**Kick-off: 2.5-inch ducted FPV cinewhoop**

We need a small four-rotor camera drone with ringed propellers, for people who film indoors and close to others. An online brand will sell it ready to fly, about 6,000 a year. Most of its returns are parcel damage, broken blades and cracked guards. It must fit a 200 × 200 × 80 mm tray without its pack. Customers must be able to change a propeller or the guard with one hex driver and no soldering.

**Flight**
- Take-off mass under 250 g with the pack, to stay in the light legal class.
- 15.2 V supply, about 78 W in hover, 2.5 N peak thrust a rotor.
- Brushing a wall or a sleeve sideways must not bring it to the blades. A bump at 1 m/s must not push the guard on to a blade.
- Dry weather only. Outdoors it must find its way home if the radio link drops.

**What it must carry**
- The brand's flight pack: four-cell, 720 mAh, 62 × 28 × 18 mm, 66 g, XT30 plug.
- The chosen video set, 36 g and 10 W. The camera is 20 mm between its M2 side faces and 25.5 mm long. The transmitter is 33.5 × 33.5 × 13 mm with M2 holes on a 25.5 mm square. Its two antennas are 55 mm long.
- The camera must tilt from level to at least 30° up, also with a 1.2 mm clip-on filter, and its picture must be free of motor shake.
- The transmitter's card slot and bind button must be reachable without tools. Settings must be changeable from a computer with the pack off.

**Cost**
Aim for €130 landed, without video set and pack. Processes and suppliers are open.

---

Axes: z up from the floor, nose toward −y, origin midway between the rotors. Sizes are in mm.

## What 250 g leaves

The pack takes 66 g and the video set 36 g, so 148 g remains for everything else. At 245 g the craft weighs 2.40 N, or 0.60 N a rotor in hover. The load cases are 2.5 N up at each motor, a 1 m/s bump (½ × 0.245 × 1² = 0.12 J), and parcel handling.

## Decisions

**1. Rotors under the plate, pack above them.** With rotors above the plate, a pack strapped on that plate would have to stand between the rings. The strap loop is 41 wide and each ring 75.8 across, so the craft would be 41 + 2 × 75.8 = 193 wide. With the foam bands that makes 205, too wide for the 200 tray, and it needs a heavier plate and guard. Hung below, the rotors sit 92 × 76 apart and the guard is 168 wide. The price is that the struts stand in the inlet air.

**2. One guard that is also belly and undercarriage.** Separate rings, belly and legs would need more moulds and screws, against the cost aim. The rims are channels open below, 3.9 wide and 4.5 tall, with 1.1 walls and a flared inlet to help hover power. Ducts 10 deeper would add 2π × 34.5 × 10 × 1.1 mm³ of nylon, 2.7 g each or 11 g in all, and break the mass limit. Nylon (PA6) takes knocks, but it creeps under a screw, so each of the eight screws clamps on a metal sleeve. Bare rims would take every knock hard and stop a sleeve at their own height only, so a band of soft foam, 6 thick and 11.5 tall, is stuck round them at each side. Nose and tail stand out beyond it.

**3. Posts of 12 set the blades in the rings.** The propeller seat hangs 12.8 below the plate, so it lies 0.8 below the guard's deck. The tips then run at the rims' height, with 34 − 31.7 = 2.3 of gap.

**4. A pocketed aluminium plate.** Carbon laminate of the same outline would weigh about 23 g, but the sheet costs several times as much. Aluminium 7075-T6, 2.5 thick, is pocketed from below to a 0.5 floor. That removes about 2,900 mm² × 2 mm × 2.81 g/cm³ = 16 g and leaves about 25 g. Two struts run to each motor. I estimate 24 N/mm at a front motor, so 2.5 N lifts it 0.1; this needs testing.

**5. Braces reach the guard's waist.** The plate ends 24.8 from the centre line, but the guard needs a hold 47.5 out. A post there would have no plate above it. A triangular brace each side takes one screw above and two below.

**6. Motors.** A 1404 stator at 4500 KV gives 60 / (2π × 4500) = 2.1 mN m/A.

| Each rotor | Needs | Has |
|---|---|---|
| Hover | about 5 mN m (estimate) | 10 mN m steady at 5 A |
| 2.5 N peak | 2.5^1.5 / √(2 × 1.2 × 0.00317) = 45 W ideal | 20 mN m × 5,027 rad/s = 100 W |

Thrust pushes the bell toward its base, so a shaft collar carries it into a bearing; the shaft's clip only stops the bell dropping out. Two 2 × 5 × 2.5 bearings sit 7.1 apart between centres.

**7. Nylon propellers.** Polycarbonate is stiffer than moist nylon but flows less readily into thin blades. The nylon blades are 0.9 thick outboard and taper to 0.3 at the trailing edge. Thinner ones would waste less power.

**8. Camera and transmitter float together.** Isolating the 16 g camera alone would flex the lead between the two. One cradle carries both on four silicone dampers. Doubling the floating mass lowers its natural frequency by √2 on the same dampers. The camera turns on one screw a side, and a second screw in a curved slot gives 0 to 35°.

**9. One controller board under the plate.** A separate drive board would need height that the belly lacks: the capacitor already ends 2.1 above its floor. All pads and sockets face down, where they are open to the iron while the guard is off. USB and the 5 V converter feed a common 4.5 V rail through separate diodes, so a computer runs the processor with the pack off.

**10. The tail takes plug and satellite module.** The module looks up from the tail's slope, 116 behind the transmitter's centre. The XT30 snaps in just behind the plate, pins up.

## Making 6,000 a year

- **Injection moulding, PA6:** guard, canopy, cradle, tail base and cover, propellers of both hands. Drafted walls; side slides only for cross holes.
- **Injection moulding, clear PC:** four wire guards.
- **Milling:** plate in one set-up from below; braces and strap rails in 6061-T6.
- **Turning:** posts, motor bases and bell caps in 7075-T6; rotor rings in free-cutting steel; shafts in 420 stainless, hardened and ground.
- **Die cutting:** self-adhesive rubber battery pad.
- **Board:** eight-layer FR4, 36 square.
- **Bought:** stators, magnets, bearings, dampers, grommets, foam bands, strap, plug, satellite module, receiver, USB socket, screws, video set.

## Wires

- Three phase wires run under each motor's inner strut, through a sleeve and a wire guard.
- The camera's coaxial lead hangs in a loop through the cradle's window, so that the tilt stays free.
- The antenna leads lie in slack loops, long enough to plug in with the canopy held 30 above its seat.

## Assembly and service

1. Build the motors and balance the bells.
2. Screw rails and motors to the plate; hang the controller; solder and cover the motor wires; fit receiver and USB socket.
3. Fit the dampers and hang the loaded cradle.
4. Push the antennas into the canopy, plug them in, and screw the canopy down from below.
5. Add posts, tail, braces, pad and strap. Solder the battery leads and plug in the others.
6. Test without propellers. Stick the foam bands round the guard, then fit it and the propellers from below.

Guard and propeller screws share a 1.5 hex key.

## Check against the brief

| Target | Verdict |
|---|---|
| Under 250 g | Not shown, even with dry nylon: 179 + 66 = 245 g, of which the foam bands take 1.2; bought parts vary by about 2 g and a filter adds 1 g, which makes 248, and the controller, modelled as a bare board, must still be weighed with its chips and sockets. In steel the 46 button head screws would add 8.6 × (1 − 4.43 / 7.85) = 3.7 g and break the limit, so they are titanium, at a higher price. To be tested with moist nylon: the 250 − 248 = 2 g left are 5% of its 40 g, and PA6 can take up more than that in damp air. Weigh the first craft with its nylon moist. Grams must come off before that; a carbon plate would save about 25 − 23 = 2. |
| 200 × 200 × 80 tray | Met: 180 × 177 × 65, camera at full tilt |
| Parcel damage, broken blades, cracked guards | Not shown. Drop-test the craft packed in its tray, which must bear on belly and feet, not on rims or blades. |
| 15.2 V, 78 W hover | To be tested; ideal hover power is 21 W and the video set takes 10 W, so 31% drive efficiency is enough |
| 2.5 N a rotor | To be tested for one rotor, missed for all four at once. Four motors at full torque and speed give 400 W at the shafts, which takes 26 A before losses. At hover's efficiency 2.5 N from each needs (78 − 10) × (2.5 / 0.6)^1.5 = 578 W, or 38 A, and the controller holds the plug to 30 A. Ask the buyer whether all four must peak together; if so, pack and craft need a larger plug. |
| Sideways brush | To be tested for a wall, missed for a loose sleeve: the trailing edges run level with the rims' lower edge, and the rings are open above and below. The foam band stands 3.5 above the rims and hangs 3.5 below them, but a sleeve folded over or under it can still reach the blades. A test must set how far the band has to go. |
| 1 m/s bump | Missed, I expect: a ring can still be pressed on to a blade. A stiffer ring costs grams we lack, so the foam band takes the first of a blow from the side; the nose stands out beyond it and takes a head-on blow bare. If the band gives 4 of its 6, the rims still bear 0.12 J / 0.004 m = 30 N on average, and must not bend by the 2.3 gap. Test firmer and thicker foam too, though its extra grams come out of the 2 g left for the nylon's moisture; at each side the tray leaves (200 − 180) / 2 = 10. |
| Dry use | Met; there are no seals |
| Return home | To be tested |
| Pack and video set | Met: 31 between the rails for the 28 pack; standard screw patterns for the set |
| Tilt 30° | Met: 35°, where a filter still clears the canopy by about 0.7 at rest. Work out the cradle's swing in flight from the dampers' stiffness; if it is more, the canopy's arch must rise. |
| Steady picture | To be tested |
| Card slot and bind button | Missed for the button, which lies in a recess no more than 2 wide and needs a pin. A sprung tongue on the cradle could press it, but the button's place, depth and travel must first be measured on the video set. To be tested for the card: its slot lies 7 behind the belly's window. Between the front feet that window is 11.2 wide, less than most fingertips, so behind them it widens to 18. The belly is only 92 − 2 × 34 = 24 wide there, so drop-test the guard. |
| Settings with pack off | To be tested; the USB port lies under the pack |
| One driver, no soldering | Met: 1.5 hex |
| €130 | Not costed; parts, assembly and freight must be quoted before release. The one-piece guard, the moulded parts and the aluminium plate serve it. |

Also open:
- At full tilt the lens bezel stands about 2 ahead of the bumper, so it meets a wall first. The bumper must come further forward, with room for a filter too.
- The first arm mode is near 200 Hz by estimate, so the rotors pass through it on the way to hover. Measure the shake in a slow run-up; if it builds up, idle must lie well above 200 × 60 = 12,000 rpm or the struts be stiffened.

The model below has no tongue for the button yet. The tongue, the bumper's reach, the canopy's arch and the guard's drop test must be settled before the moulds are cut; the band's tests and the moist weight hold up release.

design.py (build123d, millimetres) builds the pieces and their assembly, and ends with product, the parts list, where each made piece names the folder of its shop programs. Its other words: bodies: what moves as one, the first standing still; joins: how the copies of a body hold; joints: a tree, each at 0 in the pose drawn; holds_by: the pair that keeps a setting, or hand, or load; stops: copies that meet at the end of a range; cables: drawn only; order: each copy with the way it comes from, and how far; show: about six seconds of the product at work; in_place: wound, tied or threaded where it sits; yearly: how many are made in a year; spec: the ratings, loads, sizes and flows of such a product; drives: what moves each axis; tools: tool points with their payload; balances: it walks, flies, swims or balances. Part 1 of 2:

FILE: design.py
"""2.5-inch pusher cinewhoop: four rotors under one flat plate, inside a one-piece guard. Nose toward -y."""
import functools
import math

from build123d import *


# ---- Layout
ROTOR_X, ROTOR_Y = 46, 38
DECK = 11  # top of the guard
POST_H, POST_D, POST_EDGE = 12, 3.5, 0.1
PLATE_T = 2.5
UNDER = DECK + POST_H  # underside of the plate
TOP = UNDER + PLATE_T
M2, M2_CLEAR, M2_PILOT, M2_PITCH = 2, 2.2, 1.6, 0.4
DRAFT = 1
NOSE_POST, TAIL_POST = (24.5, -77), (10.7, 56.5)
FRONT_DAMPER, REAR_DAMPER = (21.3, -70), (11.3, -15)
CANOPY_SCREWS = [(16.7, -78.8), (16, -28.5)]
BRACE_TOP_X, BRACE_FOOT_X = 22.6, (26.5, 47.5)
RAIL_X, RAIL_Y, RAIL_SCREWS = 18, 32, 22
BOARD_Y, BOARD_HOLES = 6.5, 25.5  # standard 25.5 square of M2, turned 45 degrees
USB_Y, USB_SCREWS = 49, 14

# ---- Main plate: x, y and corner radius of the left half
CAMERA_RELIEF = [(13, -66, 1.5), (13.7, -68, 1.5), (13.7, -76.5, 1.5), (13, -78.5, 1.5)]  # the camera's screw heads float past the plate's edge
PLATE_EDGE = [(0, -20.5, 0), (8, -20.5, 1.5), (8, -25, 1.5), (13, -31, 1.5), *CAMERA_RELIEF, (13, -84.5, 1.5), (27.5, -79.5, 4), (29.7, -61, 6),
              (43.5, -45.7, 3), (50, -46.3, 2.5), (51.7, -41.5, 1.5), (54.8, -38.4, 2.5), (52.9, -33, 2.5), (48.8, -32.3, 1.5), (45.6, -29.8, 2.5), (41.3, -31.4, 2),
              (20, -20, 4), (20, -4.5, 2), (24.8, -2.2, 1), (24.8, 8, 3),
              (44, 30.2, 2), (49.3, 30, 2.5), (50.8, 33.6, 1.5), (54.2, 35.6, 2.5), (53.7, 41.8, 2.5), (50.2, 43, 1.5), (47.6, 46.4, 2.5), (42, 45, 3), (12, 60, 3), (0, 60, 0)]
FRONT_WINDOW = [(16, -62.5, 5.5), (39.5, -38, 2), (21.5, -28.3, 1.5), (19.5, -31.5, 1.5), (16, -32.5, 1.5)]
REAR_WINDOW = [(21, 12.5, 1.5), (40.3, 37.3, 2.5), (21, 47.5, 2)]
PLATE_CUTOUTS = [[(2, -3.5, 1.5), (11, 6.5, 1.5), (2, 11.5, 1.5)], [(10.5, 11, 1.5), (10.5, 30, 1.5), (1.8, 17, 1.5)], [(2, 29, 1.5), (11, 43.5, 1.5), (2, 43.5, 1.5)]]
# Pockets from below bring the aluminium plate near a carbon one's weight; rims, bosses, damper seats and the front inner struts' roots stay solid
PLATE_FLOOR, POCKET_R = 0.5, 1.3
PLATE_POCKETS = {
    "battery bay": [(0.7, -9), (14.5, -9), (19, 0), (19, 4), (15.5, 4), (15.5, 9), (20, 9), (20, 18.6), (15.8, 18.6), (15.8, 23.4), (20, 23.4), (20, 40.6), (15.8, 40.6), (15.8, 46), (1.5, 46), (1.5, 28.5),
                    (2.4, 26.5), (2.4, 22.5), (0.7, 20)],
    "nose and front strut": [(14, -55.4), (24.6, -55.4), (38.8, -40.3), (42.3, -45.2), (28.7, -60.5), (28.1, -66.2), (14, -66.2)],
    "nose tip": [(19, -74.3), (22.3, -74.3), (22.3, -80.2), (19, -81.3)],
    "front inner strut": [(29.9, -31.8), (31.5, -28.8), (40.5, -33), (38.7, -36.3)],
    "canopy seat": [(9, -21.5), (16.5, -22.5), (17.5, -26.4), (10.5, -26.4), (9, -24.5)],
    "front band": [(2.4, -10.5), (7, -10.5), (7, -18), (2.4, -18)],
    "rear outer strut": [(9.3, 47.8), (22, 47.8), (38, 39.7), (40.4, 44.4), (22, 53.2), (13.5, 55), (9.3, 53.5)],
    "rear inner strut": [(23, 13.6), (25.9, 11), (42.8, 30.5), (39, 34)]}
TAIL_POCKET, TAIL_POCKET_Y = (16.8, 6.5), 55.2
ARM_HOLE_D = 4.8
MOTOR_HOLES, FRONT_CLOCK, REAR_CLOCK = 9, 17, 5  # four M2 on the standard 9 circle, and how each pattern is turned
DAMPER_NECK_D = 5.5
USB_SLOT, USB_MOUTH = (9.4, 3.6), PLATE_T + 1.1  # the mouth stands proud, so that a plug's grip clears screw heads and pad

# ---- Guard; its rear underside follows the front's
BORE_R, RING_R, RING_Z, LIP_R = 34, 37.9, 6.5, 1.8
GUARD_WALL, DECK_T, RIB_T, RIB_Z = 1.1, 1.3, 0.8, 7.5
WAIST_R = 38
NOSE_TIP, NOSE_KNEE, TAIL_EDGE_Y, TAIL_R = (10.5, -88), (28, -81), 66, 12
WAIST_HOLE = [(57.5, -1, 0.5), (67.2, -5.4, 0.6), (67.2, 5.4, 0.6), (57.5, 1, 0.5)]
NOSE_WINDOW = [(13.6, -76.6, 0.4), (15.7, -80.6, 0.4), (20.3, -80, 0.4), (17.6, -75.6, 0.4)]
BELLY_Z, BELLY_T = 3, 1.2
FRONT_TUB = [(10.5, -76.5, BELLY_Z), (18, -58, BELLY_Z), (18, -40, BELLY_Z), (12.5, -80.3, DECK), (24.5, -69, DECK), (26, -40, DECK)]
REAR_TUB = [(16.5, -45, BELLY_Z), (16.5, 48.5, BELLY_Z), (19.5, -45, DECK), (19.5, 52, DECK)]
BELLY_WINDOW, BELLY_WINDOW_Y = (11.2, 30.5), -38.2
CARD_WINDOW, CARD_WINDOW_Y = (18, 25), -34  # behind the front feet the window is wide enough for a fingertip
RECESS_DEPTH = 0.4
DECK_RECESS = [(0, -85.5, 0), (8.5, -85.5, 1), (12, -82.3, 1), (10.5, -78, 0), (0, -78, 0)]
NOSE_RECESS = [(0, -74.3, 0), (5.8, -74.3, 1), (11, -62.8, 1), (8, -58.7, 1), (0, -58.7, 0)]
WAIST_RECESS = [(0, -17.7, 0), (4.5, -17.7, 1), (12.3, -13.5, 2), (12.3, 21, 2), (4.5, 26, 1), (0, 26, 0)]
NOSE_VENTS, NOSE_VENT_Y, NOSE_VENT_PITCH, NOSE_VENT_W = (14.6, 17.6, 15.2, 13.2, 10.6), -61.2, 2.7, 1.3
WAIST_VENT, WAIST_VENT_Y, WAIST_VENT_PITCH, WAIST_VENTS = (17.6, 3), -3.6, 7.7, 4
FIRST_VENT = [(0, -14, 0), (4.5, -14, 1), (10.5, -10, 0.8), (0, -10, 0)]
BELLY_FEET, FOOT_SIZE = [(10, -52.7), (8.8, 43.5)], (5.2, 8.5)
SIDE_FOOT = [(72.1, 6.5, DECK - 1), (73.4, 6.5, DECK - 1), (72.2, 5.5, RING_Z), (73.5, 5.5, RING_Z), (72.4, 2.4, 0), (73.4, 2.4, 0)]
WAIST_RIBS_X, BOSS_D, BOSS_BORE, BOSS_Z = (30.2, 36.5, 55.5), 6.4, 4.5, (8.2, 7)
LIMITER_D, LIMITER_BORE, LIMITER_L, LIMITER_PRESS = 3.2, 2.3, 2.5, 0.05  # a knurled sleeve in each boss takes the screw's clamp off the nylon
MARK_DEPTH = 0.1  # ejector marks: x, y and diameter
DECK_MARKS, BELLY_MARKS = [(29.9, -76.3, 3.6), (33.3, 0, 3.6), (23, -4.6, 2.4), (23, 4.6, 2.4)], [(8.8, -73.8, 3.4), (14, -59.5, 3.6)]
NOSE_RIBS = [((-1, -81.7), (25, -81.5)), ((13, -74.6), (33, -70.5))]
CHIN = [(0, 8.8), (11, 8.8), (26, RING_Z - 0.1)]  # the bumper's lower edge, x and z
FENCE = [(19, DECK - 1.1), (19, DECK), (30, 19.5), (46.5, 18.8), (47.5, DECK), (47.5, DECK - 1.1)]  # wall beside each rear rotor, y and z
FENCE_T = 1.2
BAND_T, BAND_H, BAND_END_X = 6, 11.5, 30  # foam round the rims; it ends short of the nose and of the receiver's antenna

# ---- Side brace: x, height over the deck, corner radius
BRACE_T, BRACE_BEVEL = 4, 0.5
BRACE_EDGE = [(20.6, POST_H, 0.6), (20.6, 3, 2), (23.8, 0, 2), (51.8, 0, 0.6), (49, 4.7, 0.8), (25.6, 14.8, 0.6), (25.6, POST_H, 0.8)]
BRACE_WINDOWS = [[(22.8, 8.6, 0.9), (22.8, 2.9, 0.9), (29.2, 8.6, 0.9)], [(28.4, 2.6, 0.9), (46.5, 2.6, 0.9), (33, 9, 1.2)]]
THREAD_DEPTH, DRILL_DEPTH = 3.4, 4.1  # blind M2 holes in braces and rails

# ---- Battery seat
RAIL_EDGE = [(0, 13.5, 0), (2.5, 13.5, 1.2), (2.5, 8.9, 1.2), (1.5, 7.8, 1.5)]  # a quarter of the rail's plan
RAIL_H, RAIL_GAP, RAIL_BEVEL = 5, (16, 2.4), 0.8
PAD_T, PAD_HOLE_D = 1.5, 4.2  # the hole clears the controller's rear screw
PAD_EDGE = [(0, -5.5, 0), (13.5, -5.5, 3), (13.5, 46.5, 2), (0, 46.5, 0)]
PAD_WINDOWS = [[(1.6, -3, 1), (10.3, 6.5, 1), (1.6, 11.5, 1)], [(10.3, 10.5, 1), (10.3, 30, 1), (1.6, 17.5, 1)], [(1.6, 28.5, 1), (10.8, 43.3, 1), (1.6, 43.3, 1)]]
STRAP_W, STRAP_T = 15, 1
STRAP_OUT = [(15.5, 1.4, 0.9), (20.5, 1.4, 0.9), (20.6, 6.3, 2), (15.6, 19.3, 2.5)]  # left half: x and height over the plate
STRAP_IN = [(14.4, 17.9, 1.5), (18.3, 7.4, 0.5), (15.5, 5.6, 0.8)]
STRAP_FLAP, STRAP_SEAM = (29, 0.6), (1.2, 0.3, 0.2)  # the seam: its distance from the edge, width and depth

# ---- Canopy: corners of the left half of each faceted block, heights over the plate
CANOPY_WALL = 1
HOOD = [(6.8, -81.5, 19.8), (6, -69.7, 22.6), (9, -80.5, 17.3), (9.8, -71, 19.5), (8.6, -59, 19), (11.6, -80.8, 13.3), (13.1, -65, 13.5), (13.7, -82.5, 0), (15.6, -68, 0), (15.4, -58, 0)]
CHEEKS = [(13.2, -84, 0), (20.6, -80.2, 0), (20.6, -74.6, 0), (16.8, -81.9, 6.5), (20.2, -79.5, 6), (19.9, -74.4, 6.3), (11.2, -80.6, 13.6), (10.6, -74, 18.2), (13, -69.5, 13.5), (15.9, -67.5, 0)]
WAIST = [(7.5, -57, 21.4), (7.5, -55, 21.4), (9.2, -52, 19.4), (9.2, -28, 19.1), (12.6, -64.5, 13.5), (16.2, -66, 0), (16.4, -58, 0), (14.6, -27, 0)]
CREST = [(8.4, -28.6, 21.8), (4.2, -21.4, 21.8), (9.7, -31, 19.2), (10, -27, 19.8), (4.8, -19.3, 20), (14, -23.6, 8.6), (15.3, -32, 0), (15.5, -22.8, 0), (5.8, -15.6, 0)]
HAUNCH = [(18.4, -29.5, 6), (19, -26, 0), (19, -31.5, 0), (13.2, -24, 9), (11.5, -32, 12), (12.4, -38, 5), (13, -39, 0), (14.5, -23, 0)]
CAMERA_ARCH, ARCH_Y = [(13, -1), (12.8, 3), (12.1, 11), (12, 17.2), (7.9, 17.2), (6.2, 18.6)], -76  # x and z; it passes a clip-on filter at full tilt
SIDE_GAP = [(-74, -1), (-73.2, 5.6), (-70.5, 7.5), (-64.5, 7.7), (-63, 5), (-61.2, 5), (-60.8, 8), (-48, 7), (-38, 3.8), (-35, -1)]  # y and z
ROOF_VENT = [(0, -69.3, 0), (4.6, -69.3, 0), (7, -61, 0), (11.8, -65.6, 0), (12.6, -64.7, 0), (6.4, -57.6, 0), (0, -57.6, 0)]
TOP_WINDOW = [(0, -53.5, 0), (6.3, -53.5, 0), (7.6, -50, 0), (7.6, -29, 0), (3.6, -22.8, 0), (0, -22.8, 0)]
FIN, FIN_X, FIN_T = [(-71.5, 21.3), (-71.5, 22.4), (-63.5, 25.7), (-56.3, 21.2), (-56.3, 20.4), (-59, 18.3), (-62, 18.3)], 2.6, 1.3  # y and z
CANOPY_BOSS_D, CANOPY_SCREW_DEPTH = 4.4, 5.3
CANOPY_NOTCH, CANOPY_NOTCH_D = (8.8, -18.4), 5.6  # the wall is open ahead of each rear damper's flange
ANTENNA_ROOT, ANTENNA_SPLAY, ANTENNA_RISE = (13.4, -49, 9.7), 36, 27
HORN = [(-9.5, 4.6, 3.4), (-6.5, 6, 1.8), (-5, 4.2, 6), (-6, 1, 6.5), (4, 4.9, -1.8), (2, 2, -3.4), (-1, -3.1, -3), (4.5, -3.1, -5.7), (-1, -3.1, 1), (16.8, 3.1, -3), (16.2, 3, 1.8), (15.6, 1.6, 3.3),
        (15.6, -1.6, 3.3), (16.2, -3, 1.8), (16.8, -3.1, -3)]  # along the antenna in plan, outward, and above its axis
# The stem lies under a roof at its root, on a floor in the window, and under the bridge: it can swing neither up nor down
HORN_STOP, HORN_WINDOW, HORN_END, HORN_LAP = -2.6, (3.5, 12), 20, 0.3  # along the antenna in plan
HORN_LEAD_D, HORN_LEAD_FROM, ANTENNA_SINK = 2.6, -8, 2  # the way for the U.FL plug, and how far the stem reaches into the canopy's wall
BACK_GROOVES, BACK_GROOVE = (-2.8, 0, 2.8), (2, 0.3)  # the ribbed panel on the canopy's back: x, then width and depth

# ---- Propeller: radius, leading edge, trailing edge, pitch angle, thickness
HUB_D, HUB_H, PROP_BORE, PROP_SCREWS = 10, 4.5, 1.5, 5  # T-mount: 1.5 bore, two M2 at 5
HUB_MARK_D, HUB_MARKS = 2, 5.8  # two ejector marks
BLADE_ROOT = [(3.2, 3.2, 3.2, 22, 2.4), (4.6, 3.3, 3.2, 23, 2.4), (5.3, 3.6, 3.3, 24, 2.2), (6.1, 4.1, 3.6, 24.5, 2)]  # the blade flares into the hub at its full pitch, in line with its own pull
BLADE = BLADE_ROOT + [(7.5, 4.8, 4.2, 24.5, 1.7), (11, 6, 5.1, 24.5, 1.2), (16, 6.3, 5.6, 23.5, 1.05), (23, 5.6, 5, 20, 0.95), (28, 4.9, 4.3, 17, 0.9), (30.3, 4.2, 4, 16, 0.9),
                      (31.5, 2.4, 3.8, 15, 0.9)]
# Behind a round nose: share of chord, share of thickness, and least thickness; the blade keeps a wall that fills up to a short taper at its trailing edge
BLADE_SECTION = [(0.03, 0.47, 0), (0.1, 0.78, 0), (0.3, 1, 0), (0.55, 0.85, 0.9), (0.8, 0.52, 0.88), (0.92, 0.37, 0.8), (1, 0.26, 0.3)]
BLADE_CAMBER, TRAIL_Z, HUB_SPLIT = 0.04, 3.7, 2.4  # the trailing edge runs level, within the hub's height
PROP_ANGLES = (92, 88, 29, 30)

# ---- Motor 1404, heights from its mounting face
BASE_T, BASE_LOBE_R, BASE_WAIST_R, BASE_FILLET = 2.6, 2, 4.6, 1.5
TUBE_D, TUBE_TOP, COLLAR_D, TUBE_BORE = 6.4, 9.6, 6.9, 4.2
BEARING_BORE, BEARING_D, BEARING_W, BEARING_RACE, BEARING_PLAY = 2, 5, 2.5, 2.9, 0.02  # MR52ZZ, set in retaining compound
BALL_D, BALL_PLAY = 0.8, 0.02
STATOR_D, STACK, STACK_FROM, TEETH, TOOTH_W, YOKE_D, SHOE_T, SLOT_MOUTH, COIL_T = 14, 4, 4.6, 9, 1.3, 7.8, 0.5, 1.1, 0.8
AIR_GAP, POLES, MAGNET_W, MAGNET_L, MAGNET_TO = 0.2, 12, 2.6, 4, 8.6
RING_D, RING_BORE, RING_FROM, RING_TO, RING_TAPER = 18.8, 17.4, 4, 11, (2, 0.2)
CAP_FROM, CAP_D, CAP_RIM, CAP_CROWN, CAP_HUB_D, SEAT = 10, 18, 11.4, (15.6, 12), 8.4, 12.8
SKIRT_BORE, FINGER_FROM, CAP_WEB = 15.8, 7.3, 10.8  # the cap's skirt stops the magnets, and its twelve fingers space them
CAP_WINDOWS, CAP_WINDOW_R, CAP_WINDOW_SPAN, CAP_SLIT_W = 3, (4.7, 7.1), 66, 1.1
SHAFT_FROM, SHAFT_TO, SHAFT_PLAY, SHAFT_PRESS, CAP_PRESS = -1.5, 16.4, 0.01, 0.015, 0.04  # the journal slides through bores of 1.992 to 2
SHIM, CLIP, CLIP_GROOVE, END_PLAY = (2.05, 3, 0.2), (4, 0.4), (1.5, 0.5), 0.1  # DIN 6799 clip for a 1.5 groove; the shim is chosen to set the end play
GLUE_GAP, EDGE, LEAD_IN = 0.03, 0.2, 0.3
WIRE_GUARD, WIRE_GUARD_WALL, WIRE_GUARD_AT = (14, 6.6, 2.6), 1, 23
PHASE_D, PHASE_PITCH, WIRE_SLEEVE, WIRE_SLEEVE_WALL, WIRE_SLEEVE_AT = 1.1, 1.3, (6.3, 4.3, 1.7), 0.25, 9.5
STRUT_ANGLES = (FRONT_CLOCK + 135, 45 - FRONT_CLOCK, REAR_CLOCK + 225, -45 - REAR_CLOCK)  # from each motor along its inner strut

# ---- Video set and its cradle
LENS_Y, LENS_Z, LENS_D, BEZEL_D, BEZEL_L, CAMERA_W, CAMERA_BODY = -85, 26.5, 14.5, 24, 5, 20, (-77, -59.5)  # 25.5 long, 20 between its mounting faces
PIVOT_Y, PIVOT_Z, LOCK_R, TILT = -74.5, 27, 5, 35  # the camera's side holes and its range
COAX_Y = -62.5  # the camera's lead leaves at the rear of its underside, and stays in the cradle's window through the whole tilt
VTX_SIZE, VTX_T, VTX_Y, VTX_Z, VTX_HOLES = 33.5, 13, -38.3, 27.2, 25.5  # standard 25.5 square of M2
VTX_USB, VTX_VENTS, VTX_VENT_PITCH = (-4, 0.8), 14, 1.9
VTX_NOTCH, VTX_NOTCH_Y = (3.4, 2, 1.2), 10.5
VTX_SOCKET, VTX_SOCKET_Z = (7.4, 1.5, 3), -10  # in its rear edge, for the six-wire lead
UFL_D, UFL_H, UFL_PITCH, UFL_Z, UFL_RETAINER = 2, 1.2, 6, 10.5, (9, 0.5, 5)  # Hirose U.FL, on its front edge under a screwed retainer
ANTENNA_L, ANTENNA_CAP_D, ANTENNA_CAP_L, ANTENNA_STEM_D, ANTENNA_GRIP = 55, 13, 15.5, 3.4, 0.3
CRADLE_Z, CRADLE_FLOOR, CRADLE_SPLIT, EAR_T, EAR_R = 10, 1.5, 15, 1.5, 4.8
CHEEK_X, SIDE_X, VTX_PLAY = 11.7, 8, 0.1
COAX_SLOT, FLOOR_WINDOW, LEAD_NOTCH = 4, (-73.5, -61), 8  # for the camera's lead, its rear corner at full tilt, and the transmitter's lead
CRADLE_RIB, CRADLE_RIDGE = [(-48, 15), (-45, 20.5), (-30.5, 17.5), (-28.5, 15), (-31, 12.5), (-43, 11.5)], (-44, -31.5, 0.7)  # on each side: y and z; the ridge's ends and height
CRADLE_OUT = [(0, -78.2, 0), (CHEEK_X, -78.2, 1), (CHEEK_X, -56.3, 1), (SIDE_X, -54.2, 1), (SIDE_X, -19.8, 1), (0, -19.8, 0)]
CRADLE_SIDE = [(-76.5, CRADLE_Z), (-78.5, CRADLE_SPLIT), (-77.6, 29.5), (-72, 33), (-66.5, 32.5), (-59, 22), (-19, 22), (-19, CRADLE_Z)]  # y and z
CRADLE_EARS = [[(10.5, -76), (22, -74.7), (22, -65.3), (10.5, -62)], [(2, -20.5), (7.5, -23.2), (14.6, -18.7), (7, -12.5)]]
DAMPER_D, DAMPER_FLANGE, DAMPER_BORE = 8.5, 1.5, 3

# ---- Controller. Its top side, with all pads and sockets, faces the open belly
BOARD_SIZE, BOARD_T, BOARD_CORNER, BOARD_HOLE_D, BOARD_DROP = 36, 1.2, 10, 3, 4  # the corners clear the braces
GROMMET_D, GROMMET_FLANGE, NUT_H = 4.5, 1.5, 1.6
BATTERY_PADS, BATTERY_PAD_HOLE = [(15.7, 4.2), (15.7, 8.4)], 2  # plus and minus
CAPACITOR_D, CAPACITOR_L, CAPACITOR_AT, LEG_D, LEG_PITCH, CAPACITOR_PAD_HOLE = 8, 11.5, (10.1, 5.6), 0.6, 3.5, 0.8
CAPACITOR_PADS = [(CAPACITOR_AT[0] - way * LEG_PITCH / 2 / math.sqrt(2), CAPACITOR_AT[1] + way * LEG_PITCH / 2 / math.sqrt(2)) for way in (-1, 1)]  # plus and minus
PHASE_PADS_U, PHASE_PADS_V = 16.1, (-8, -4, 0)
SOCKETS = {"GPS": (1, 15, 6, 90), "USB": (1, 9.6, 6, 90), "video": (2, 12.4, 5.6, 0), "receiver": (3, 15, 6, 90)}  # edge, place on it, angle
SOCKET_H, LEAD_PITCH, LEAD_D = 4.25, 1, 0.7  # upright JST SH, for 30 AWG wire
RECEIVER, RECEIVER_Y = (11, 15, 3), 38.5

# ---- Tail, heights over the deck
TAIL_WALL = 1.2
TAIL = [(9.5, 60.5, 14.5), (9.5, 68.8, 14.5), (6.8, 85, 9.3), (11.8, 60.5, 12.7), (11.8, 69.1, 12.7), (9.8, 84, 7.6), (7, 86.8, 7.3), (12.1, 60.5, -3), (12.1, 69.3, -3), (10.1, 84.2, -3), (7.2, 87.1, -3)]
TAIL_SKIRT = [(59, 0.2), (72.4, 0.2), (72.6, 2.2), (74.8, 2.2), (75, 0.2), (76.5, 0.5), (78.5, 3.4), (88, 3.8)]  # lower edge, y and z
TAIL_SLEEVE_D, TAIL_BLOCK, TAIL_CHANNEL = 7.6, (21, 58.8, 68.3), (8.8, 5)
TRAY = [(67, 0), (70, 0), (71.3, -1.8), (76, -1.8), (78.3, 3.4), (86, 3.4), (86, 4.6), (77.5, 4.6), (75.2, -0.6), (71.9, -0.6), (70.6, 1.2), (67, 1.2)]  # y and z
TRAY_PLAN = [(0, 67, 0), (10.4, 67, 0), (10.4, 69.3, 0), (8.5, 83.4, 0), (6.3, 85.5, 0), (0, 85.5, 0)]
TAIL_SCREW_Y, TAIL_SCREW_Z, TAIL_SCREW_X, TAIL_SPOT_D = 65, 10.2, 11.5, 4.2
XT30, XT30_Y, XT30_PINS, XT30_PLAY = (10.2, 5.2, 9.5), 64.3, 5, 0.1  # Amass XT30U-M: 10.2 x 5.2, pins 5 apart
XT30_GROOVES, XT30_GROOVE = (0.7, 2.3), (7, 0.4, 1.1)  # its grip grooves: heights; length, depth and width
TONGUE_W, TONGUE_T, TONGUE_ROOT, TONGUE_SLIT, BARB = 4.4, 1.2, 10.8, 0.8, 0.35  # two tongues of the base snap into the lower grooves
XT30_RECESS = (14.4, 6.8, 0.4)
GPS_PATCH, GPS_BOARD, GPS_Y, GPS_Z, GPS_SLOPE = (12, 10.5, 1.2), (13.4, 12.6, 3), 78, 11.55, 17.8
T_ANTENNA_L, T_ANTENNA_D, T_ANTENNA_HUB, T_ANTENNA_Y, T_ANTENNA_Z = 52, 1.9, (9, 3.2), 73.7, 1

BUTTON_D, BUTTON_H, BUTTON_KEY = 3.5, 1.2, 1.3
CAP_HEAD_D, CAP_HEAD_H, CAP_HEAD_KEY = 3.8, 2, 1.5
UP, DOWN = (Align.CENTER, Align.CENTER, Align.MIN), (Align.CENTER, Align.CENTER, Align.MAX)
LEAN = math.tan(math.radians(DRAFT))


def both(points):
    """Each point with its mirror image across the centre line."""
    return [(side * p[0], *p[1:]) for p in points for side in (1, -1)]


def symmetric(half):
    """A whole outline from its left half, which starts and ends on the centre line."""
    return half[1:-1] + [(-p[0], *p[1:]) for p in half[-2:0:-1]]


def flipped(points):
    return [(-p[0], *p[1:]) for p in reversed(points)]


def outline(corners):
    """A face through corners (x, y) or (x, y, radius)."""
    area = sum(a[0] * b[1] - a[1] * b[0] for a, b in zip(corners, corners[1:] + corners[:1]))
    corners = corners if area > 0 else corners[::-1]
    face = Face(Wire.make_polygon([c[:2] for c in corners]))
    for x, y, radius in (c for c in corners if len(c) > 2 and c[2]):
        face = face.fillet_2d(radius, [face.vertices().sort_by_distance((x, y, 0))[0]])
    return face


def faceted(corners, wall=0, open_to=None):
    """The convex block round corners; with a wall, the room inside it, which runs out through the face that looks along open_to."""
    with BuildPart() as block:
        ConvexPolyhedron(corners)
    if not wall:
        return block.part.solid()
    room = Solid.make_box(400, 400, 400, Plane((-200, -200, -200)))
    for face in block.faces():
        normal = face.normal_at()
        depth = -1 if open_to and normal.dot(Vector(open_to)) > 0.999 else wall
        room = room.split(Plane(face.center() - normal * depth, z_dir=normal), Keep.BOTTOM)
    return room


ROTORS = both([(ROTOR_X, -ROTOR_Y), (ROTOR_X, ROTOR_Y)])  # front left, front right, rear left, rear right
CLOCKS = [FRONT_CLOCK, -FRONT_CLOCK, REAR_CLOCK, -REAR_CLOCK]
MOTOR_SCREWS = [(x + MOTOR_HOLES / 2 * math.cos(a), y + MOTOR_HOLES / 2 * math.sin(a)) for (x, y), clock in zip(ROTORS, CLOCKS) for a in (math.radians(clock + 90 * k) for k in range(4))]
BOARD_SCREWS = [(dx * BOARD_HOLES / math.sqrt(2), BOARD_Y + dy * BOARD_HOLES / math.sqrt(2)) for dx, dy in ((0, -1), (1, 0), (0, 1), (-1, 0))]
POSTS, DAMPERS = both([NOSE_POST, TAIL_POST]), both([FRONT_DAMPER, REAR_DAMPER])
RAIL_HOLES = both([(RAIL_X, RAIL_Y - RAIL_SCREWS / 2), (RAIL_X, RAIL_Y + RAIL_SCREWS / 2)])
USB_HOLES, BRACE_TOPS, BRACE_FEET = both([(USB_SCREWS / 2, USB_Y)]), both([(BRACE_TOP_X, 0)]), both([(x, 0) for x in BRACE_FOOT_X])
PLATE_HOLES = MOTOR_SCREWS + BOARD_SCREWS + POSTS + RAIL_HOLES + USB_HOLES + BRACE_TOPS + both(CANOPY_SCREWS)
BOARD_PLACE = Pos(0, BOARD_Y, UNDER - BOARD_DROP) * Rot(0, 180, 0) * Rot(0, 0, 45)
PROP_HOLES = [(0, way * PROP_SCREWS / 2) for way in (1, -1)]
GPS_PLACE = Pos(0, GPS_Y, GPS_Z) * Rot(-GPS_SLOPE, 0, 0)
HORN_PLANE = Plane(ANTENNA_ROOT, x_dir=Vector(0, 1, 0).rotate(Axis.Z, -ANTENNA_SPLAY), z_dir=(0, 0, 1))
HORN_CORNERS = [tuple(HORN_PLANE.from_local_coords((t, -a, h + t * math.tan(math.radians(ANTENNA_RISE))))) for t, a, h in HORN]
CLIP_Z = -SHIM[2] - END_PLAY - CLIP[1]
VTX_SCREWS = [(VTX_Y + way * VTX_HOLES / 2, VTX_Z - VTX_HOLES / 2) for way in (-1, 1)]
CAMERA_SCREWS = [(PIVOT_Y, PIVOT_Z), (PIVOT_Y + LOCK_R * math.cos(math.radians(TILT)), PIVOT_Z + LOCK_R * math.sin(math.radians(TILT)))]


def plate_pockets():
    faces = {"tail": (Pos(0, TAIL_POCKET_Y) * RectangleRounded(*TAIL_POCKET, POCKET_R, mode=Mode.PRIVATE)).face()}
    for name, corners in PLATE_POCKETS.items():
        corners = [(x, y, POCKET_R) for x, y in corners]
        faces |= {f"left {name}": outline(corners), f"right {name}": outline(flipped(corners))}
    return faces


def make_main_plate():
    pockets = list(plate_pockets().values())
    with BuildPart() as plate:
        with BuildSketch():
            add(outline(symmetric(PLATE_EDGE)))
            for window in [FRONT_WINDOW, REAR_WINDOW, *PLATE_CUTOUTS]:
                add([outline(window), outline(flipped(window))], mode=Mode.SUBTRACT)
            with Locations((0, USB_Y)):
                SlotOverall(*USB_SLOT, mode=Mode.SUBTRACT)
        extrude(amount=PLATE_T)
        extrude(pockets, PLATE_T - PLATE_FLOOR, dir=(0, 0, 1), mode=Mode.SUBTRACT)
        for places, d in ((PLATE_HOLES, M2_CLEAR), (ROTORS, ARM_HOLE_D), (DAMPERS, DAMPER_NECK_D)):
            with Locations(places):
                Hole(d / 2)
    return plate.part


@functools.cache
def guard_plan():
    """The guard's outline: bumper, four rings, a hollow waist at each side and the tail's edge."""
    front, rear, knee = Vector(ROTOR_X, -ROTOR_Y), Vector(ROTOR_X, ROTOR_Y), Vector(NOSE_KNEE)
    waist = Vector(ROTOR_X + math.sqrt((RING_R + WAIST_R) ** 2 - ROTOR_Y**2), 0)
    tail = Vector(ROTOR_X - math.sqrt((RING_R + TAIL_R) ** 2 - (TAIL_EDGE_Y + TAIL_R - ROTOR_Y) ** 2), TAIL_EDGE_Y + TAIL_R)
    on_ring = lambda centre, toward: centre + (toward - centre).normalized() * RING_R
    flank = front + (on_ring(front, knee) - front).rotate(Axis.Z, math.degrees(math.acos(RING_R / (knee - front).length)))
    with BuildSketch() as plan:
        with BuildLine():
            FilletPolyline((0, NOSE_TIP[1]), NOSE_TIP, knee, flank, radius=5)
            ThreePointArc(flank, front + (RING_R, 0), on_ring(front, waist))
            ThreePointArc(on_ring(front, waist), waist - (WAIST_R, 0), on_ring(rear, waist))
            ThreePointArc(on_ring(rear, waist), rear + (0, RING_R), on_ring(rear, tail))
            RadiusArc(on_ring(rear, tail), (tail.X, TAIL_EDGE_Y), TAIL_R)
            Line((tail.X, TAIL_EDGE_Y), (0, TAIL_EDGE_Y))
            mirror(about=Plane.YZ)
        make_face()
    return plan.sketch.face()


@functools.cache
def duct(wall=0):
    """The air in one ring, with its flared inlet; with a wall, the ring's inner wall too."""
    throat = BORE_R + (DECK - RING_Z) * LEAN
    with BuildPart() as air:
        with BuildSketch(Plane.XZ):
            if wall:
                add(outline([(0, -1), (BORE_R + wall, -1), (BORE_R + wall + 2 * (DECK + 3) * LEAN, DECK + 2), (0, DECK + 2)]))
            else:
                add(outline([(0, -1), (BORE_R + (RING_Z + 1) * LEAN, -1), (BORE_R, RING_Z), (throat, DECK - 0.8, LIP_R), (throat + 2.2, DECK + 0.5), (0, DECK + 0.5)]))
        revolve(axis=Axis.Z)
    return air.part


@functools.cache
def guard_coring():
    """The guard's underside is cored out between rim, ring walls, ribs and bosses."""
    with BuildPart() as hollow:
        with BuildSketch(Plane.XY.offset(RING_Z - 1)):
            add(guard_plan())
            offset(amount=-GUARD_WALL + 0.1)
        extrude(amount=DECK - DECK_T - RING_Z + 1, taper=2 * DRAFT)
        for x, y, d in both(DECK_MARKS):
            with Locations((x, y, DECK - DECK_T)):
                Cylinder(d / 2, MARK_DEPTH, align=UP)
        with Locations(ROTORS):
            add(duct(GUARD_WALL - 0.1), mode=Mode.SUBTRACT)
        for corners in (WAIST_HOLE, flipped(WAIST_HOLE)):
            with BuildSketch(Plane.XY.offset(RING_Z - 1)):
                add(outline(corners))
                offset(amount=GUARD_WALL)
            extrude(amount=DECK, taper=-DRAFT, mode=Mode.SUBTRACT)
        with BuildSketch(Plane.XY.offset(RIB_Z)):
            with Locations(ROTORS):
                Circle(RING_R - 0.6)
                Circle(RING_R - 0.6 - RIB_T, mode=Mode.SUBTRACT)
            with Locations(both([(x, 0) for x in WAIST_RIBS_X])):
                Rectangle(RIB_T, 22)
            Rectangle(2 * WAIST_RIBS_X[-1] + RIB_T, 30, mode=Mode.INTERSECT)
            for a, b in NOSE_RIBS + [flipped(rib) for rib in NOSE_RIBS]:
                with Locations(((a[0] + b[0]) / 2, (a[1] + b[1]) / 2)):
                    Rectangle(math.dist(a, b), GUARD_WALL, rotation=math.degrees(math.atan2(b[1] - a[1], b[0] - a[0])))
        extrude(amount=DECK, mode=Mode.SUBTRACT)
        with Locations([(x, y, BOSS_Z[abs(x) == BRACE_FOOT_X[1]]) for x, y in POSTS + BRACE_FEET]):
            Cylinder(BOSS_D / 2, DECK, align=UP, mode=Mode.SUBTRACT)
    return hollow.part


@functools.cache
def belly_room():
    with BuildPart() as room:
        add([faceted(both(tub), BELLY_T, (0, 0, 1)) for tub in (FRONT_TUB, REAR_TUB)])
        with Locations([(x, y, BELLY_Z) for x, y in ROTORS]):
            Cone(BORE_R + FENCE_T + 0.6, BORE_R + FENCE_T + 0.3, DECK, align=UP, mode=Mode.SUBTRACT)
        with BuildSketch(Plane.XY.offset(BELLY_Z + BELLY_T)):  # feet cored from above
            with Locations(both(BELLY_FEET)):
                RectangleRounded(FOOT_SIZE[0] - 3, FOOT_SIZE[1] - 3, 0.8)
        extrude(amount=-BELLY_Z, taper=8)
    return room.part


@functools.cache
def guard_windows():
    with BuildPart() as windows:
        for corners in (WAIST_HOLE, NOSE_WINDOW, flipped(WAIST_HOLE), flipped(NOSE_WINDOW)):
            extrude(outline(corners).moved(Pos(0, 0, RING_Z)), DECK, dir=(0, 0, 1), taper=-DRAFT)
    return windows.part


def guard_chin():
    """The bumper's underside rises toward the nose."""
    with BuildPart() as chin:
        with BuildSketch(Plane.XZ.offset(-NOSE_RIBS[0][0][1] + 0.7)):
            add(outline(symmetric(CHIN + [(CHIN[-1][0], 0), (0, 0)])))
        extrude(amount=10)
    return chin.part


def make_guard():
    with BuildPart() as fences:
        with Locations([(x, y, DECK - 2) for x, y in ROTORS[2:]]):
            Cone(BORE_R + FENCE_T + 0.4, BORE_R + FENCE_T + 0.2, 12, align=UP)
            Cone(BORE_R + 0.25, BORE_R + 0.45, 12, align=UP, mode=Mode.SUBTRACT)
        with BuildSketch(Plane.YZ):
            add(outline(FENCE))
        extrude(amount=ROTOR_X - 20, both=True, mode=Mode.INTERSECT)
    with BuildPart() as guard:
        extrude(guard_plan().moved(Pos(0, 0, RING_Z)), DECK - RING_Z, dir=(0, 0, 1), taper=DRAFT)
        fillet(guard.faces().sort_by(Axis.Z)[-1].edges(), 0.6)
        add(guard_coring(), mode=Mode.SUBTRACT)
        add(guard_chin(), mode=Mode.SUBTRACT)
        add([faceted(both(tub)) for tub in (FRONT_TUB, REAR_TUB)])
        add([faceted([(side * x, way * y, z) for x, y, z in SIDE_FOOT for way in (1, -1)]) for side in (1, -1)])
        with BuildSketch(Plane.XY.offset(BELLY_Z)):
            with Locations(both(BELLY_FEET)):
                RectangleRounded(*FOOT_SIZE, 1.3)
        extrude(amount=-BELLY_Z, taper=14)
        add(belly_room(), mode=Mode.SUBTRACT)
        with Locations(ROTORS):
            add(duct(), mode=Mode.SUBTRACT)
        add(fences.part)
        with BuildSketch(Plane.XY.offset(BELLY_Z)):
            add([outline(symmetric(NOSE_RECESS)), outline(symmetric(WAIST_RECESS))])
            with Locations((0, BELLY_WINDOW_Y)):
                RectangleRounded(BELLY_WINDOW[0] + 2.2, BELLY_WINDOW[1] + 2.2, 1.5)
        extrude(amount=RECESS_DEPTH, taper=40, mode=Mode.SUBTRACT)
        with BuildSketch(Plane.XY.offset(DECK)):
            add(outline(symmetric(DECK_RECESS)))
        extrude(amount=-RECESS_DEPTH, taper=40, mode=Mode.SUBTRACT)
        for x, y, d in both(BELLY_MARKS):
            with Locations((x, y, BELLY_Z)):
                Cylinder(d / 2, MARK_DEPTH, align=UP, mode=Mode.SUBTRACT)
        with BuildSketch():
            with Locations((0, BELLY_WINDOW_Y)):
                RectangleRounded(*BELLY_WINDOW, 0.8)
            with Locations((0, CARD_WINDOW_Y)):
                RectangleRounded(*CARD_WINDOW, 3)
            for k, length in enumerate(NOSE_VENTS):
                with Locations((0, NOSE_VENT_Y - k * NOSE_VENT_PITCH)):
                    SlotOverall(length, NOSE_VENT_W)
            with Locations([(0, WAIST_VENT_Y + k * WAIST_VENT_PITCH) for k in range(WAIST_VENTS)]):
                RectangleRounded(*WAIST_VENT, 1.2)
            add(outline(symmetric(FIRST_VENT)))
        extrude(amount=RING_Z, mode=Mode.SUBTRACT)
        add(guard_windows(), mode=Mode.SUBTRACT)
        with Locations([(x, y, DECK - LIMITER_L) for x, y in POSTS + BRACE_FEET]):
            Cylinder(BOSS_BORE / 2, 2, align=DOWN, mode=Mode.SUBTRACT)
            Cylinder((LIMITER_D - LIMITER_PRESS) / 2, LIMITER_L, align=UP, mode=Mode.SUBTRACT)
    return guard.part


def make_foam_band():
    """The left one, bent round both rims; turned over, it fits the right side."""
    with BuildPart() as band:
        with BuildSketch():
            add(guard_plan())
            offset(amount=BAND_T)
            add(guard_plan(), mode=Mode.SUBTRACT)
            with Locations((BAND_END_X, 0)):
                Rectangle(100, 200, align=(Align.MIN, Align.CENTER), mode=Mode.INTERSECT)
        extrude(amount=BAND_H / 2, both=True)
    return band.part


def make_post():
    with BuildPart() as post:
        Cylinder(POST_D / 2, POST_H, align=UP)
        chamfer(post.edges().filter_by(GeomType.CIRCLE), POST_EDGE)
        Cylinder(M2 / 2, POST_H, align=UP, mode=Mode.SUBTRACT)
    return post.part


def make_brace():
    """Drawn flat: x outward, y up."""
    with BuildPart() as brace:
        with BuildSketch():
            add(outline(BRACE_EDGE))
            add([outline(window) for window in BRACE_WINDOWS], mode=Mode.SUBTRACT)
        extrude(amount=BRACE_T / 2, both=True)
        chamfer(brace.faces().filter_by(Axis.Z).edges(), BRACE_BEVEL)
        with Locations([Plane.XZ * Pos(x, 0, 0) for x in BRACE_FOOT_X]):
            Cylinder(M2 / 2, THREAD_DEPTH, align=DOWN, mode=Mode.SUBTRACT)
            Cylinder(M2_PILOT / 2, DRILL_DEPTH, align=DOWN, mode=Mode.SUBTRACT)
        with Locations(Plane.XZ.offset(-POST_H) * Pos(BRACE_TOP_X, 0, 0)):
            Cylinder(M2 / 2, THREAD_DEPTH, align=UP, mode=Mode.SUBTRACT)
            Cylinder(M2_PILOT / 2, DRILL_DEPTH, align=UP, mode=Mode.SUBTRACT)
    return brace.part


def rail_plan():
    return outline(symmetric(RAIL_EDGE + [(x, -y, r) for x, y, r in reversed(RAIL_EDGE)]))


def make_strap_rail():
    with BuildPart() as rail:
        extrude(rail_plan(), RAIL_H)
        chamfer(rail.faces().sort_by(Axis.Z)[-1].edges(), RAIL_BEVEL)
        Box(10, RAIL_GAP[0], RAIL_GAP[1], align=UP, mode=Mode.SUBTRACT)
        with GridLocations(0, RAIL_SCREWS, 1, 2):
            Cylinder(M2 / 2, THREAD_DEPTH, align=UP, mode=Mode.SUBTRACT)
            Cylinder(M2_PILOT / 2, DRILL_DEPTH, align=UP, mode=Mode.SUBTRACT)
    return rail.part


def make_battery_pad():
    with BuildPart() as pad:
        with BuildSketch():
            add(outline(symmetric(PAD_EDGE)))
            add([outline(w) for window in PAD_WINDOWS for w in (window, flipped(window))], mode=Mode.SUBTRACT)
            with Locations(BOARD_SCREWS[2]):
                Circle(PAD_HOLE_D / 2, mode=Mode.SUBTRACT)
        extrude(amount=PAD_T)
    return pad.part


def make_strap():
    """Each end loops round a rail; the free end lies back on the top."""
    with BuildPart() as strap:
        with BuildSketch(Plane.XZ):
            add(outline(STRAP_OUT + flipped(STRAP_OUT) + flipped(STRAP_IN) + STRAP_IN))
            with Locations(both([(RAIL_X, (RAIL_GAP[1] + RAIL_H) / 2)])):
                Rectangle(2 * RAIL_EDGE[-1][0], RAIL_H - RAIL_GAP[1], mode=Mode.SUBTRACT)
        extrude(amount=STRAP_W / 2, both=True)
        with BuildSketch(Plane.XY.offset(STRAP_OUT[-1][1] + STRAP_FLAP[1])) as flap:
            length, side = STRAP_FLAP[0] / 2, STRAP_W / 2 - 0.3
            add(outline([(length - 0.5, -side), (length - 0.5, side), (-length, side, side - 0.5), (-length, -side, side - 0.5)]))
        extrude(amount=-STRAP_T - STRAP_FLAP[1])
        inset, width, depth = STRAP_SEAM
        with BuildSketch(Plane.XY.offset(STRAP_OUT[-1][1] + STRAP_FLAP[1])):
            offset(flap.sketch_local, -inset, mode=Mode.ADD)
            offset(flap.sketch_local, -inset - width, mode=Mode.SUBTRACT)
        extrude(amount=-depth, mode=Mode.SUBTRACT)
    return strap.part


@functools.cache
def canopy_body(wall=0):
    with BuildPart() as body:
        add([faceted(both(block), wall, (0, 0, -1)) for block in (HOOD, CHEEKS, WAIST, CREST, HAUNCH)])
    return body.part


@functools.cache
def horn_channel(way, start, end, d=ANTENNA_STEM_D - ANTENNA_GRIP):
    """A stretch of each antenna's seat, open upward (1) or downward (-1)."""
    radius, rise = d / 2, math.radians(ANTENNA_RISE)
    with BuildPart() as channel:
        with BuildSketch(Plane(HORN_PLANE.from_local_coords((start, 0, start * math.tan(rise))), x_dir=HORN_PLANE.y_dir, z_dir=HORN_PLANE.x_dir)):
            with BuildLine():
                ThreePointArc((-radius, 0), (0, -way * radius / math.cos(rise)), (radius, 0))
                Polyline((radius, 0), (radius + 0.3, way * 9), (-radius - 0.3, way * 9), (-radius, 0))
            make_face()
        extrude(amount=(end - start) / math.cos(rise), dir=HORN_PLANE.x_dir * math.cos(rise) + Vector(0, 0, math.sin(rise)))
        mirror(about=Plane.YZ)
    return channel.part


def back_grooves():
    (_, top_y, top_z), (_, foot_y, _) = CREST[4], CREST[-1]
    with BuildPart() as grooves:
        with BuildSketch(*[Plane.YZ.offset(x) for x in BACK_GROOVES]):
            add(outline([(top_y - BACK_GROOVE[1], top_z + 1), (foot_y - BACK_GROOVE[1] - 0.9, 4), (foot_y + 1, 3), (foot_y + 1, top_z + 1)]))
        extrude(amount=BACK_GROOVE[0] / 2, both=True)
    return grooves.part


def make_canopy():
    with BuildPart() as bosses:
        with Locations(both(CANOPY_SCREWS)):
            Cone(CANOPY_BOSS_D / 2, CANOPY_BOSS_D / 2 + 20 * LEAN, 20, align=UP)
        add(canopy_body(), mode=Mode.INTERSECT)
    with BuildPart() as canopy:
        add(canopy_body())
        add([faceted(HORN_CORNERS), faceted(flipped(HORN_CORNERS))])
        add(canopy_body(CANOPY_WALL), mode=Mode.SUBTRACT)
        add(bosses.part)
        with BuildSketch(Plane.XZ.offset(-ARCH_Y)):
            add(outline(CAMERA_ARCH + flipped(CAMERA_ARCH)))
        extrude(amount=10, mode=Mode.SUBTRACT)
        with BuildSketch(Plane.YZ):
            add(outline(SIDE_GAP))
        extrude(amount=25, both=True, mode=Mode.SUBTRACT)
        with BuildSketch(Plane.XY.offset(10)):
            add([outline(symmetric(ROOF_VENT)), outline(symmetric(TOP_WINDOW))])
        extrude(amount=20, mode=Mode.SUBTRACT)
        with BuildSketch(Plane.YZ.offset(FIN_X), Plane.YZ.offset(-FIN_X)):
            add(outline(FIN))
        extrude(amount=FIN_T / 2, both=True)
        for stretch in ((-1, HORN_LEAD_FROM, HORN_STOP + HORN_LAP, HORN_LEAD_D), (-1, HORN_STOP, HORN_WINDOW[0] + HORN_LAP), (1, *HORN_WINDOW), (-1, HORN_WINDOW[1] - HORN_LAP, HORN_END)):
            add(horn_channel(*stretch), mode=Mode.SUBTRACT)
        add(back_grooves(), mode=Mode.SUBTRACT)
        with Locations(DAMPERS):
            Cylinder(DAMPER_D / 2 + 0.4, DAMPER_FLANGE + 0.5, align=UP, mode=Mode.SUBTRACT)
        with Locations(both([CANOPY_NOTCH])):
            Cylinder(CANOPY_NOTCH_D / 2, DAMPER_FLANGE + 0.5, align=UP, mode=Mode.SUBTRACT)
        with Locations(both(CANOPY_SCREWS)):
            Cylinder(M2_PILOT / 2, CANOPY_SCREW_DEPTH, align=UP, mode=Mode.SUBTRACT)
    return canopy.part


def cradle_holes():
    """Side holes: two for the transmitter, the camera's pivot, and the curved slot of its locking screw."""
    with BuildSketch() as holes:
        with Locations(VTX_SCREWS + CAMERA_SCREWS[:1]):
            Circle(M2_CLEAR / 2)
        SlotArc(Edge.make_circle(LOCK_R, Plane((PIVOT_Y, PIVOT_Z, 0)), 0, TILT), M2_CLEAR)
    return holes.sketch


@functools.cache
def cradle_room():
    camera, vtx, rear = CAMERA_W / 2 - 0.15, VTX_T / 2 + VTX_PLAY, VTX_Y + VTX_SIZE / 2 + 3 * VTX_PLAY
    slot, (front, back) = COAX_SLOT / 2, FLOOR_WINDOW
    with BuildPart() as room:
        with BuildSketch(Plane.XY.offset(CRADLE_Z + CRADLE_FLOOR)):
            add(outline(symmetric([(0, -80), (camera, -80), (camera, -57.3), (vtx - 1, -54.8), (0, -54.8)])))
        extrude(amount=25, taper=-0.6)
        with BuildSketch(Plane.XY.offset(CRADLE_Z)):
            add(outline(symmetric([(0, front), (camera - 0.1, front), (camera - 0.1, back), (slot, back), (slot, -56.5), (vtx, -56.5), (vtx, rear), (0, rear)])))
        extrude(amount=25, taper=-0.6)
        with BuildSketch(Plane.XY.offset(CRADLE_SPLIT)):
            with Locations((0, rear)):
                Rectangle(LEAD_NOTCH, 5)
        extrude(amount=10, taper=-2 * DRAFT)
    return room.part


def make_cradle():
    plan = outline(symmetric(CRADLE_OUT)).moved(Pos(0, 0, CRADLE_SPLIT))
    rib = [(SIDE_X - 0.3, y, z) for y, z in CRADLE_RIB] + [(SIDE_X + CRADLE_RIDGE[2], y, CRADLE_SPLIT) for y in CRADLE_RIDGE[:2]]
    with BuildPart() as cradle:
        extrude(plan, 20, dir=(0, 0, 1), taper=0.6)
        extrude(plan, CRADLE_SPLIT - CRADLE_Z, dir=(0, 0, -1), taper=2 * DRAFT)
        with BuildSketch(Plane.YZ):
            add(outline(CRADLE_SIDE))
        extrude(amount=20, both=True, mode=Mode.INTERSECT)
        add([faceted(rib), faceted(flipped(rib))])
        with BuildSketch(Plane.XY.offset(CRADLE_SPLIT)):
            add([outline(e) for ear in CRADLE_EARS for e in (ear, flipped(ear))])
            with Locations(DAMPERS):
                Circle(EAR_R)
                Circle(DAMPER_NECK_D / 2, mode=Mode.SUBTRACT)
        extrude(amount=-EAR_T)
        add(cradle_room(), mode=Mode.SUBTRACT)
        extrude(Plane.YZ * cradle_holes(), 15, both=True, mode=Mode.SUBTRACT)
    return cradle.part


def make_damper():
    """From the plate's underside: a flange above the plate, a barrel, and a flange under the cradle's ear."""
    neck, rim, bore, barrel = DAMPER_NECK_D / 2, DAMPER_D / 2, DAMPER_BORE / 2, CRADLE_SPLIT - UNDER
    top, foot = PLATE_T + DAMPER_FLANGE, barrel - EAR_T - DAMPER_FLANGE
    with BuildPart() as damper:
        with BuildSketch(Plane.XZ):
            add(outline([(bore, top), (rim, top, 0.6), (rim, PLATE_T), (neck, PLATE_T), (neck, 0), (rim, 0, 0.8), (rim, barrel, 0.8), (neck, barrel), (neck, barrel - EAR_T), (rim, barrel - EAR_T),
                         (rim, foot, 0.6), (bore, foot), (bore, barrel + 1), (rim - 1.2, barrel + 2), (rim - 1.2, -2), (bore, -1)]))
        revolve(axis=Axis.Z)
    return damper.part

def make_camera():
    front, back = CAMERA_BODY
    with BuildPart() as camera:
        with BuildSketch(Plane.XZ.offset(-LENS_Y)):
            with Locations((0, LENS_Z)):
                Circle(BEZEL_D / 2 - 0.5)
                Rectangle(CAMERA_W - 0.6, 30, mode=Mode.INTERSECT)
        extrude(amount=-BEZEL_L)
        chamfer(camera.faces().sort_by(Axis.Y)[0].edges(), 0.5)
        with BuildSketch(Plane.XZ.offset(-LENS_Y - 0.6)):  # lugs for a filter
            with Locations((0, LENS_Z)):
                Circle(BEZEL_D / 2 + 0.3)
                Rectangle(12, 30, mode=Mode.INTERSECT)
        extrude(amount=-1.6)
        with Locations(Plane.XZ.offset(-LENS_Y) * Pos(0, LENS_Z)):
            Cylinder(CAMERA_W / 2 - 1, front - LENS_Y, align=DOWN)
            Cone(LENS_D / 2, LENS_D / 2 + 1, 0.6, align=DOWN, mode=Mode.SUBTRACT)
            Cylinder(LENS_D / 2, 2, align=DOWN, mode=Mode.SUBTRACT)
        with BuildSketch(Plane.YZ):
            with Locations(((front + back) / 2, LENS_Z)):
                RectangleRounded(back - front, CAMERA_W, 2.5)
        extrude(amount=CAMERA_W / 2 - 0.4, both=True)
        with BuildSketch(Plane.YZ):
            with Locations(CAMERA_SCREWS):
                Circle(2.2)
        extrude(amount=CAMERA_W / 2, both=True)
        with Locations([Plane.YZ.offset(side * CAMERA_W / 2) * Pos(y, z) for y, z in CAMERA_SCREWS for side in (1, -1)]):
            Cylinder(M2 / 2, 2 * THREAD_DEPTH, mode=Mode.SUBTRACT)
    return camera.part


def make_lens():
    with BuildPart() as lens:
        with BuildSketch(Plane.XY):
            with BuildLine():
                Polyline((LENS_D / 2, 1.5), (LENS_D / 2, 2), (0, 2), (0, -0.2))
                TangentArc((0, -0.2), (LENS_D / 2, 1.5), tangent=(1, 0))
            make_face()
        revolve(axis=Axis.Y)
    return lens.part


def make_transmitter():
    """Standing on edge, USB-C up, card slot and bind button down."""
    with BuildPart() as case:
        with BuildSketch(Plane.YZ):
            RectangleRounded(VTX_SIZE, VTX_SIZE, 3.5)
        extrude(amount=VTX_T / 2, both=True)
        chamfer(case.faces().filter_by(Axis.X).edges(), 1)
        with Locations([Plane.YZ * place for place in GridLocations(VTX_HOLES, VTX_HOLES, 2, 2)]):
            Cylinder(M2 / 2, VTX_T, mode=Mode.SUBTRACT)
        with BuildSketch(Plane.XY.offset(VTX_SIZE / 2)):
            with Locations(VTX_USB):
                SlotOverall(8.4, 2.6, rotation=90)
                Rectangle(0.7, 6.6, mode=Mode.SUBTRACT)
            with Locations((1.5, 0)), GridLocations(0, VTX_VENT_PITCH, 1, VTX_VENTS):
                SlotOverall(4.2, 1)
        extrude(amount=-2, mode=Mode.SUBTRACT)
        with BuildSketch(Plane.XY.offset(-VTX_SIZE / 2)):
            with Locations((-3, 0.5)):
                Rectangle(1.3, 11.5)
            with Locations([(1.3, (k - (VTX_VENTS - 1) / 2) * VTX_VENT_PITCH) for k in range(VTX_VENTS) if k not in (2, 3, 4)]):
                SlotOverall(4.2, 1)
            with Locations((1.7, -7.3)):
                RectangleRounded(1.4, 2, 0.4)
            with Locations((1.7, -4.4)):
                Circle(0.55)
        extrude(amount=2, mode=Mode.SUBTRACT)
        with Locations([((VTX_NOTCH[0] - VTX_T) / 2, way * VTX_NOTCH_Y, level * (VTX_SIZE - VTX_NOTCH[2]) / 2) for way in (1, -1) for level in (1, -1)]):
            Box(*VTX_NOTCH, mode=Mode.SUBTRACT)
        with Locations((0, (VTX_SIZE - VTX_SOCKET[1]) / 2, VTX_SOCKET_Z)):
            Box(*VTX_SOCKET, mode=Mode.SUBTRACT)
        with BuildSketch(Plane.XZ.offset(VTX_SIZE / 2)):
            with Locations((0, UFL_Z)), GridLocations(UFL_PITCH / 2, 0, 3, 1):
                Circle(UFL_D / 2)
        extrude(amount=UFL_H)
        with BuildSketch(Plane.XZ.offset(VTX_SIZE / 2 + UFL_H)):
            with Locations((0, UFL_Z)):
                RectangleRounded(UFL_RETAINER[0], UFL_RETAINER[2], 1)
        extrude(amount=UFL_RETAINER[1])
    return case.part


def make_antenna():
    neck, stem, cap = ANTENNA_L - ANTENNA_CAP_L, ANTENNA_STEM_D / 2, ANTENNA_CAP_D / 2
    with BuildPart() as antenna:
        with BuildSketch(Plane.XZ):
            add(outline([(0, 0), (stem, 0), (stem, neck - 2.2), (2.8, neck - 2.2, 0.6), (3, neck - 0.4), (cap, neck + 0.6, 1.2), (cap, neck + 4.3), (cap - 0.2, neck + 4.5), (cap, neck + 4.7),
                         (cap - 0.3, ANTENNA_L, 0.8), (0, ANTENNA_L)]))
        revolve(axis=Axis.Z)
        with BuildSketch(Plane.XY.offset(ANTENNA_L)):
            with PolarLocations(cap, 4, 45):
                Circle(0.9)
        extrude(amount=-7.5, mode=Mode.SUBTRACT)
    return antenna.part


def blade_section(radius, lead, trail, angle, thick):
    """Leading edge, middle of the camber line, and trailing edge."""
    slope = math.tan(math.radians(angle))
    front, back = Vector(radius, lead, TRAIL_Z - (lead + trail) * slope), Vector(radius, -trail, TRAIL_Z)
    return front, (front + back) / 2 - Vector(0, 0, BLADE_CAMBER * (lead + trail)), back


@functools.cache
def propeller_blade():
    sections, spacing = [], [math.sqrt(t) for t, *_ in BLADE_SECTION]
    for row in BLADE:
        front, middle, back = blade_section(*row)
        camber, crown = Edge.make_spline([front, middle, back]), row[4] / 2 / math.cos(math.radians(row[3]))
        upper, lower = ([camber @ t + Vector(0, 0, side * crown * max(share, least / row[4])) for t, share, least in BLADE_SECTION] for side in (1, -1))
        skins = [Edge.make_spline(skin, parameters=spacing) for skin in (upper, lower)]
        sections.append(Face(Wire([skins[0], Edge.make_line(upper[-1], lower[-1]), skins[1], Edge.make_spline([lower[0], front, upper[0]], parameters=[-1, 0, 1])])))
    with BuildPart() as blade:
        loft(sections)
    return blade.part


def propeller_hub():
    with BuildPart() as hub:
        with Locations((0, 0, HUB_SPLIT)):
            Cone(HUB_D / 2, HUB_D / 2 - 0.1, HUB_H - HUB_SPLIT, align=UP)
            Cone(HUB_D / 2 - 0.1, HUB_D / 2, HUB_SPLIT, align=DOWN)
        with Locations((0, 0, HUB_H)), PolarLocations(HUB_MARKS / 2, 2):
            Hole(HUB_MARK_D / 2, MARK_DEPTH)
    return hub.part


@functools.cache
def make_propeller_cw():
    """Its seat lies on z = 0 and it blows toward +z; hung under a motor, it turns clockwise seen from above."""
    with BuildPart() as propeller:
        add(propeller_hub())
        with PolarLocations(0, 3):
            add(propeller_blade())
        Hole(PROP_BORE / 2)
        with Locations(PROP_HOLES):
            Hole(M2_CLEAR / 2)
    return propeller.part


def make_propeller_ccw():
    with BuildPart() as propeller:
        add(mirror(make_propeller_cw(), Plane.XZ, mode=Mode.PRIVATE))
    return propeller.part


def base_plan():
    with BuildSketch() as plan:
        Circle(BASE_WAIST_R)
        with PolarLocations(MOTOR_HOLES / 2, 4):
            Circle(BASE_LOBE_R)
        fillet([v for v in plan.vertices() if abs(v.X * v.Y) > 1], BASE_FILLET)
    return plan.sketch


def make_motor_base():
    with BuildPart() as base:
        extrude(base_plan(), BASE_T)
        Cylinder(COLLAR_D / 2, STACK_FROM, align=UP)
        Cylinder((TUBE_D - GLUE_GAP) / 2, TUBE_TOP, align=UP)
        Hole(TUBE_BORE / 2)
        with Locations((0, 0, 0), (0, 0, TUBE_TOP)):
            Cylinder((BEARING_D + BEARING_PLAY) / 2, 2 * BEARING_W, mode=Mode.SUBTRACT)
        ends = base.edges().filter_by(GeomType.CIRCLE).filter_by(lambda e: e.is_closed and not 0.1 < e.arc_center.Z < TUBE_TOP - 0.1).sort_by(SortBy.RADIUS)
        chamfer(ends[:2], LEAD_IN)
        chamfer(base.faces().sort_by(Axis.Z)[-1].outer_wire().edges(), EDGE / 2)
        with PolarLocations(MOTOR_HOLES / 2, 4):
            Cylinder(M2 / 2, BASE_T, align=UP, mode=Mode.SUBTRACT)
    return base.part
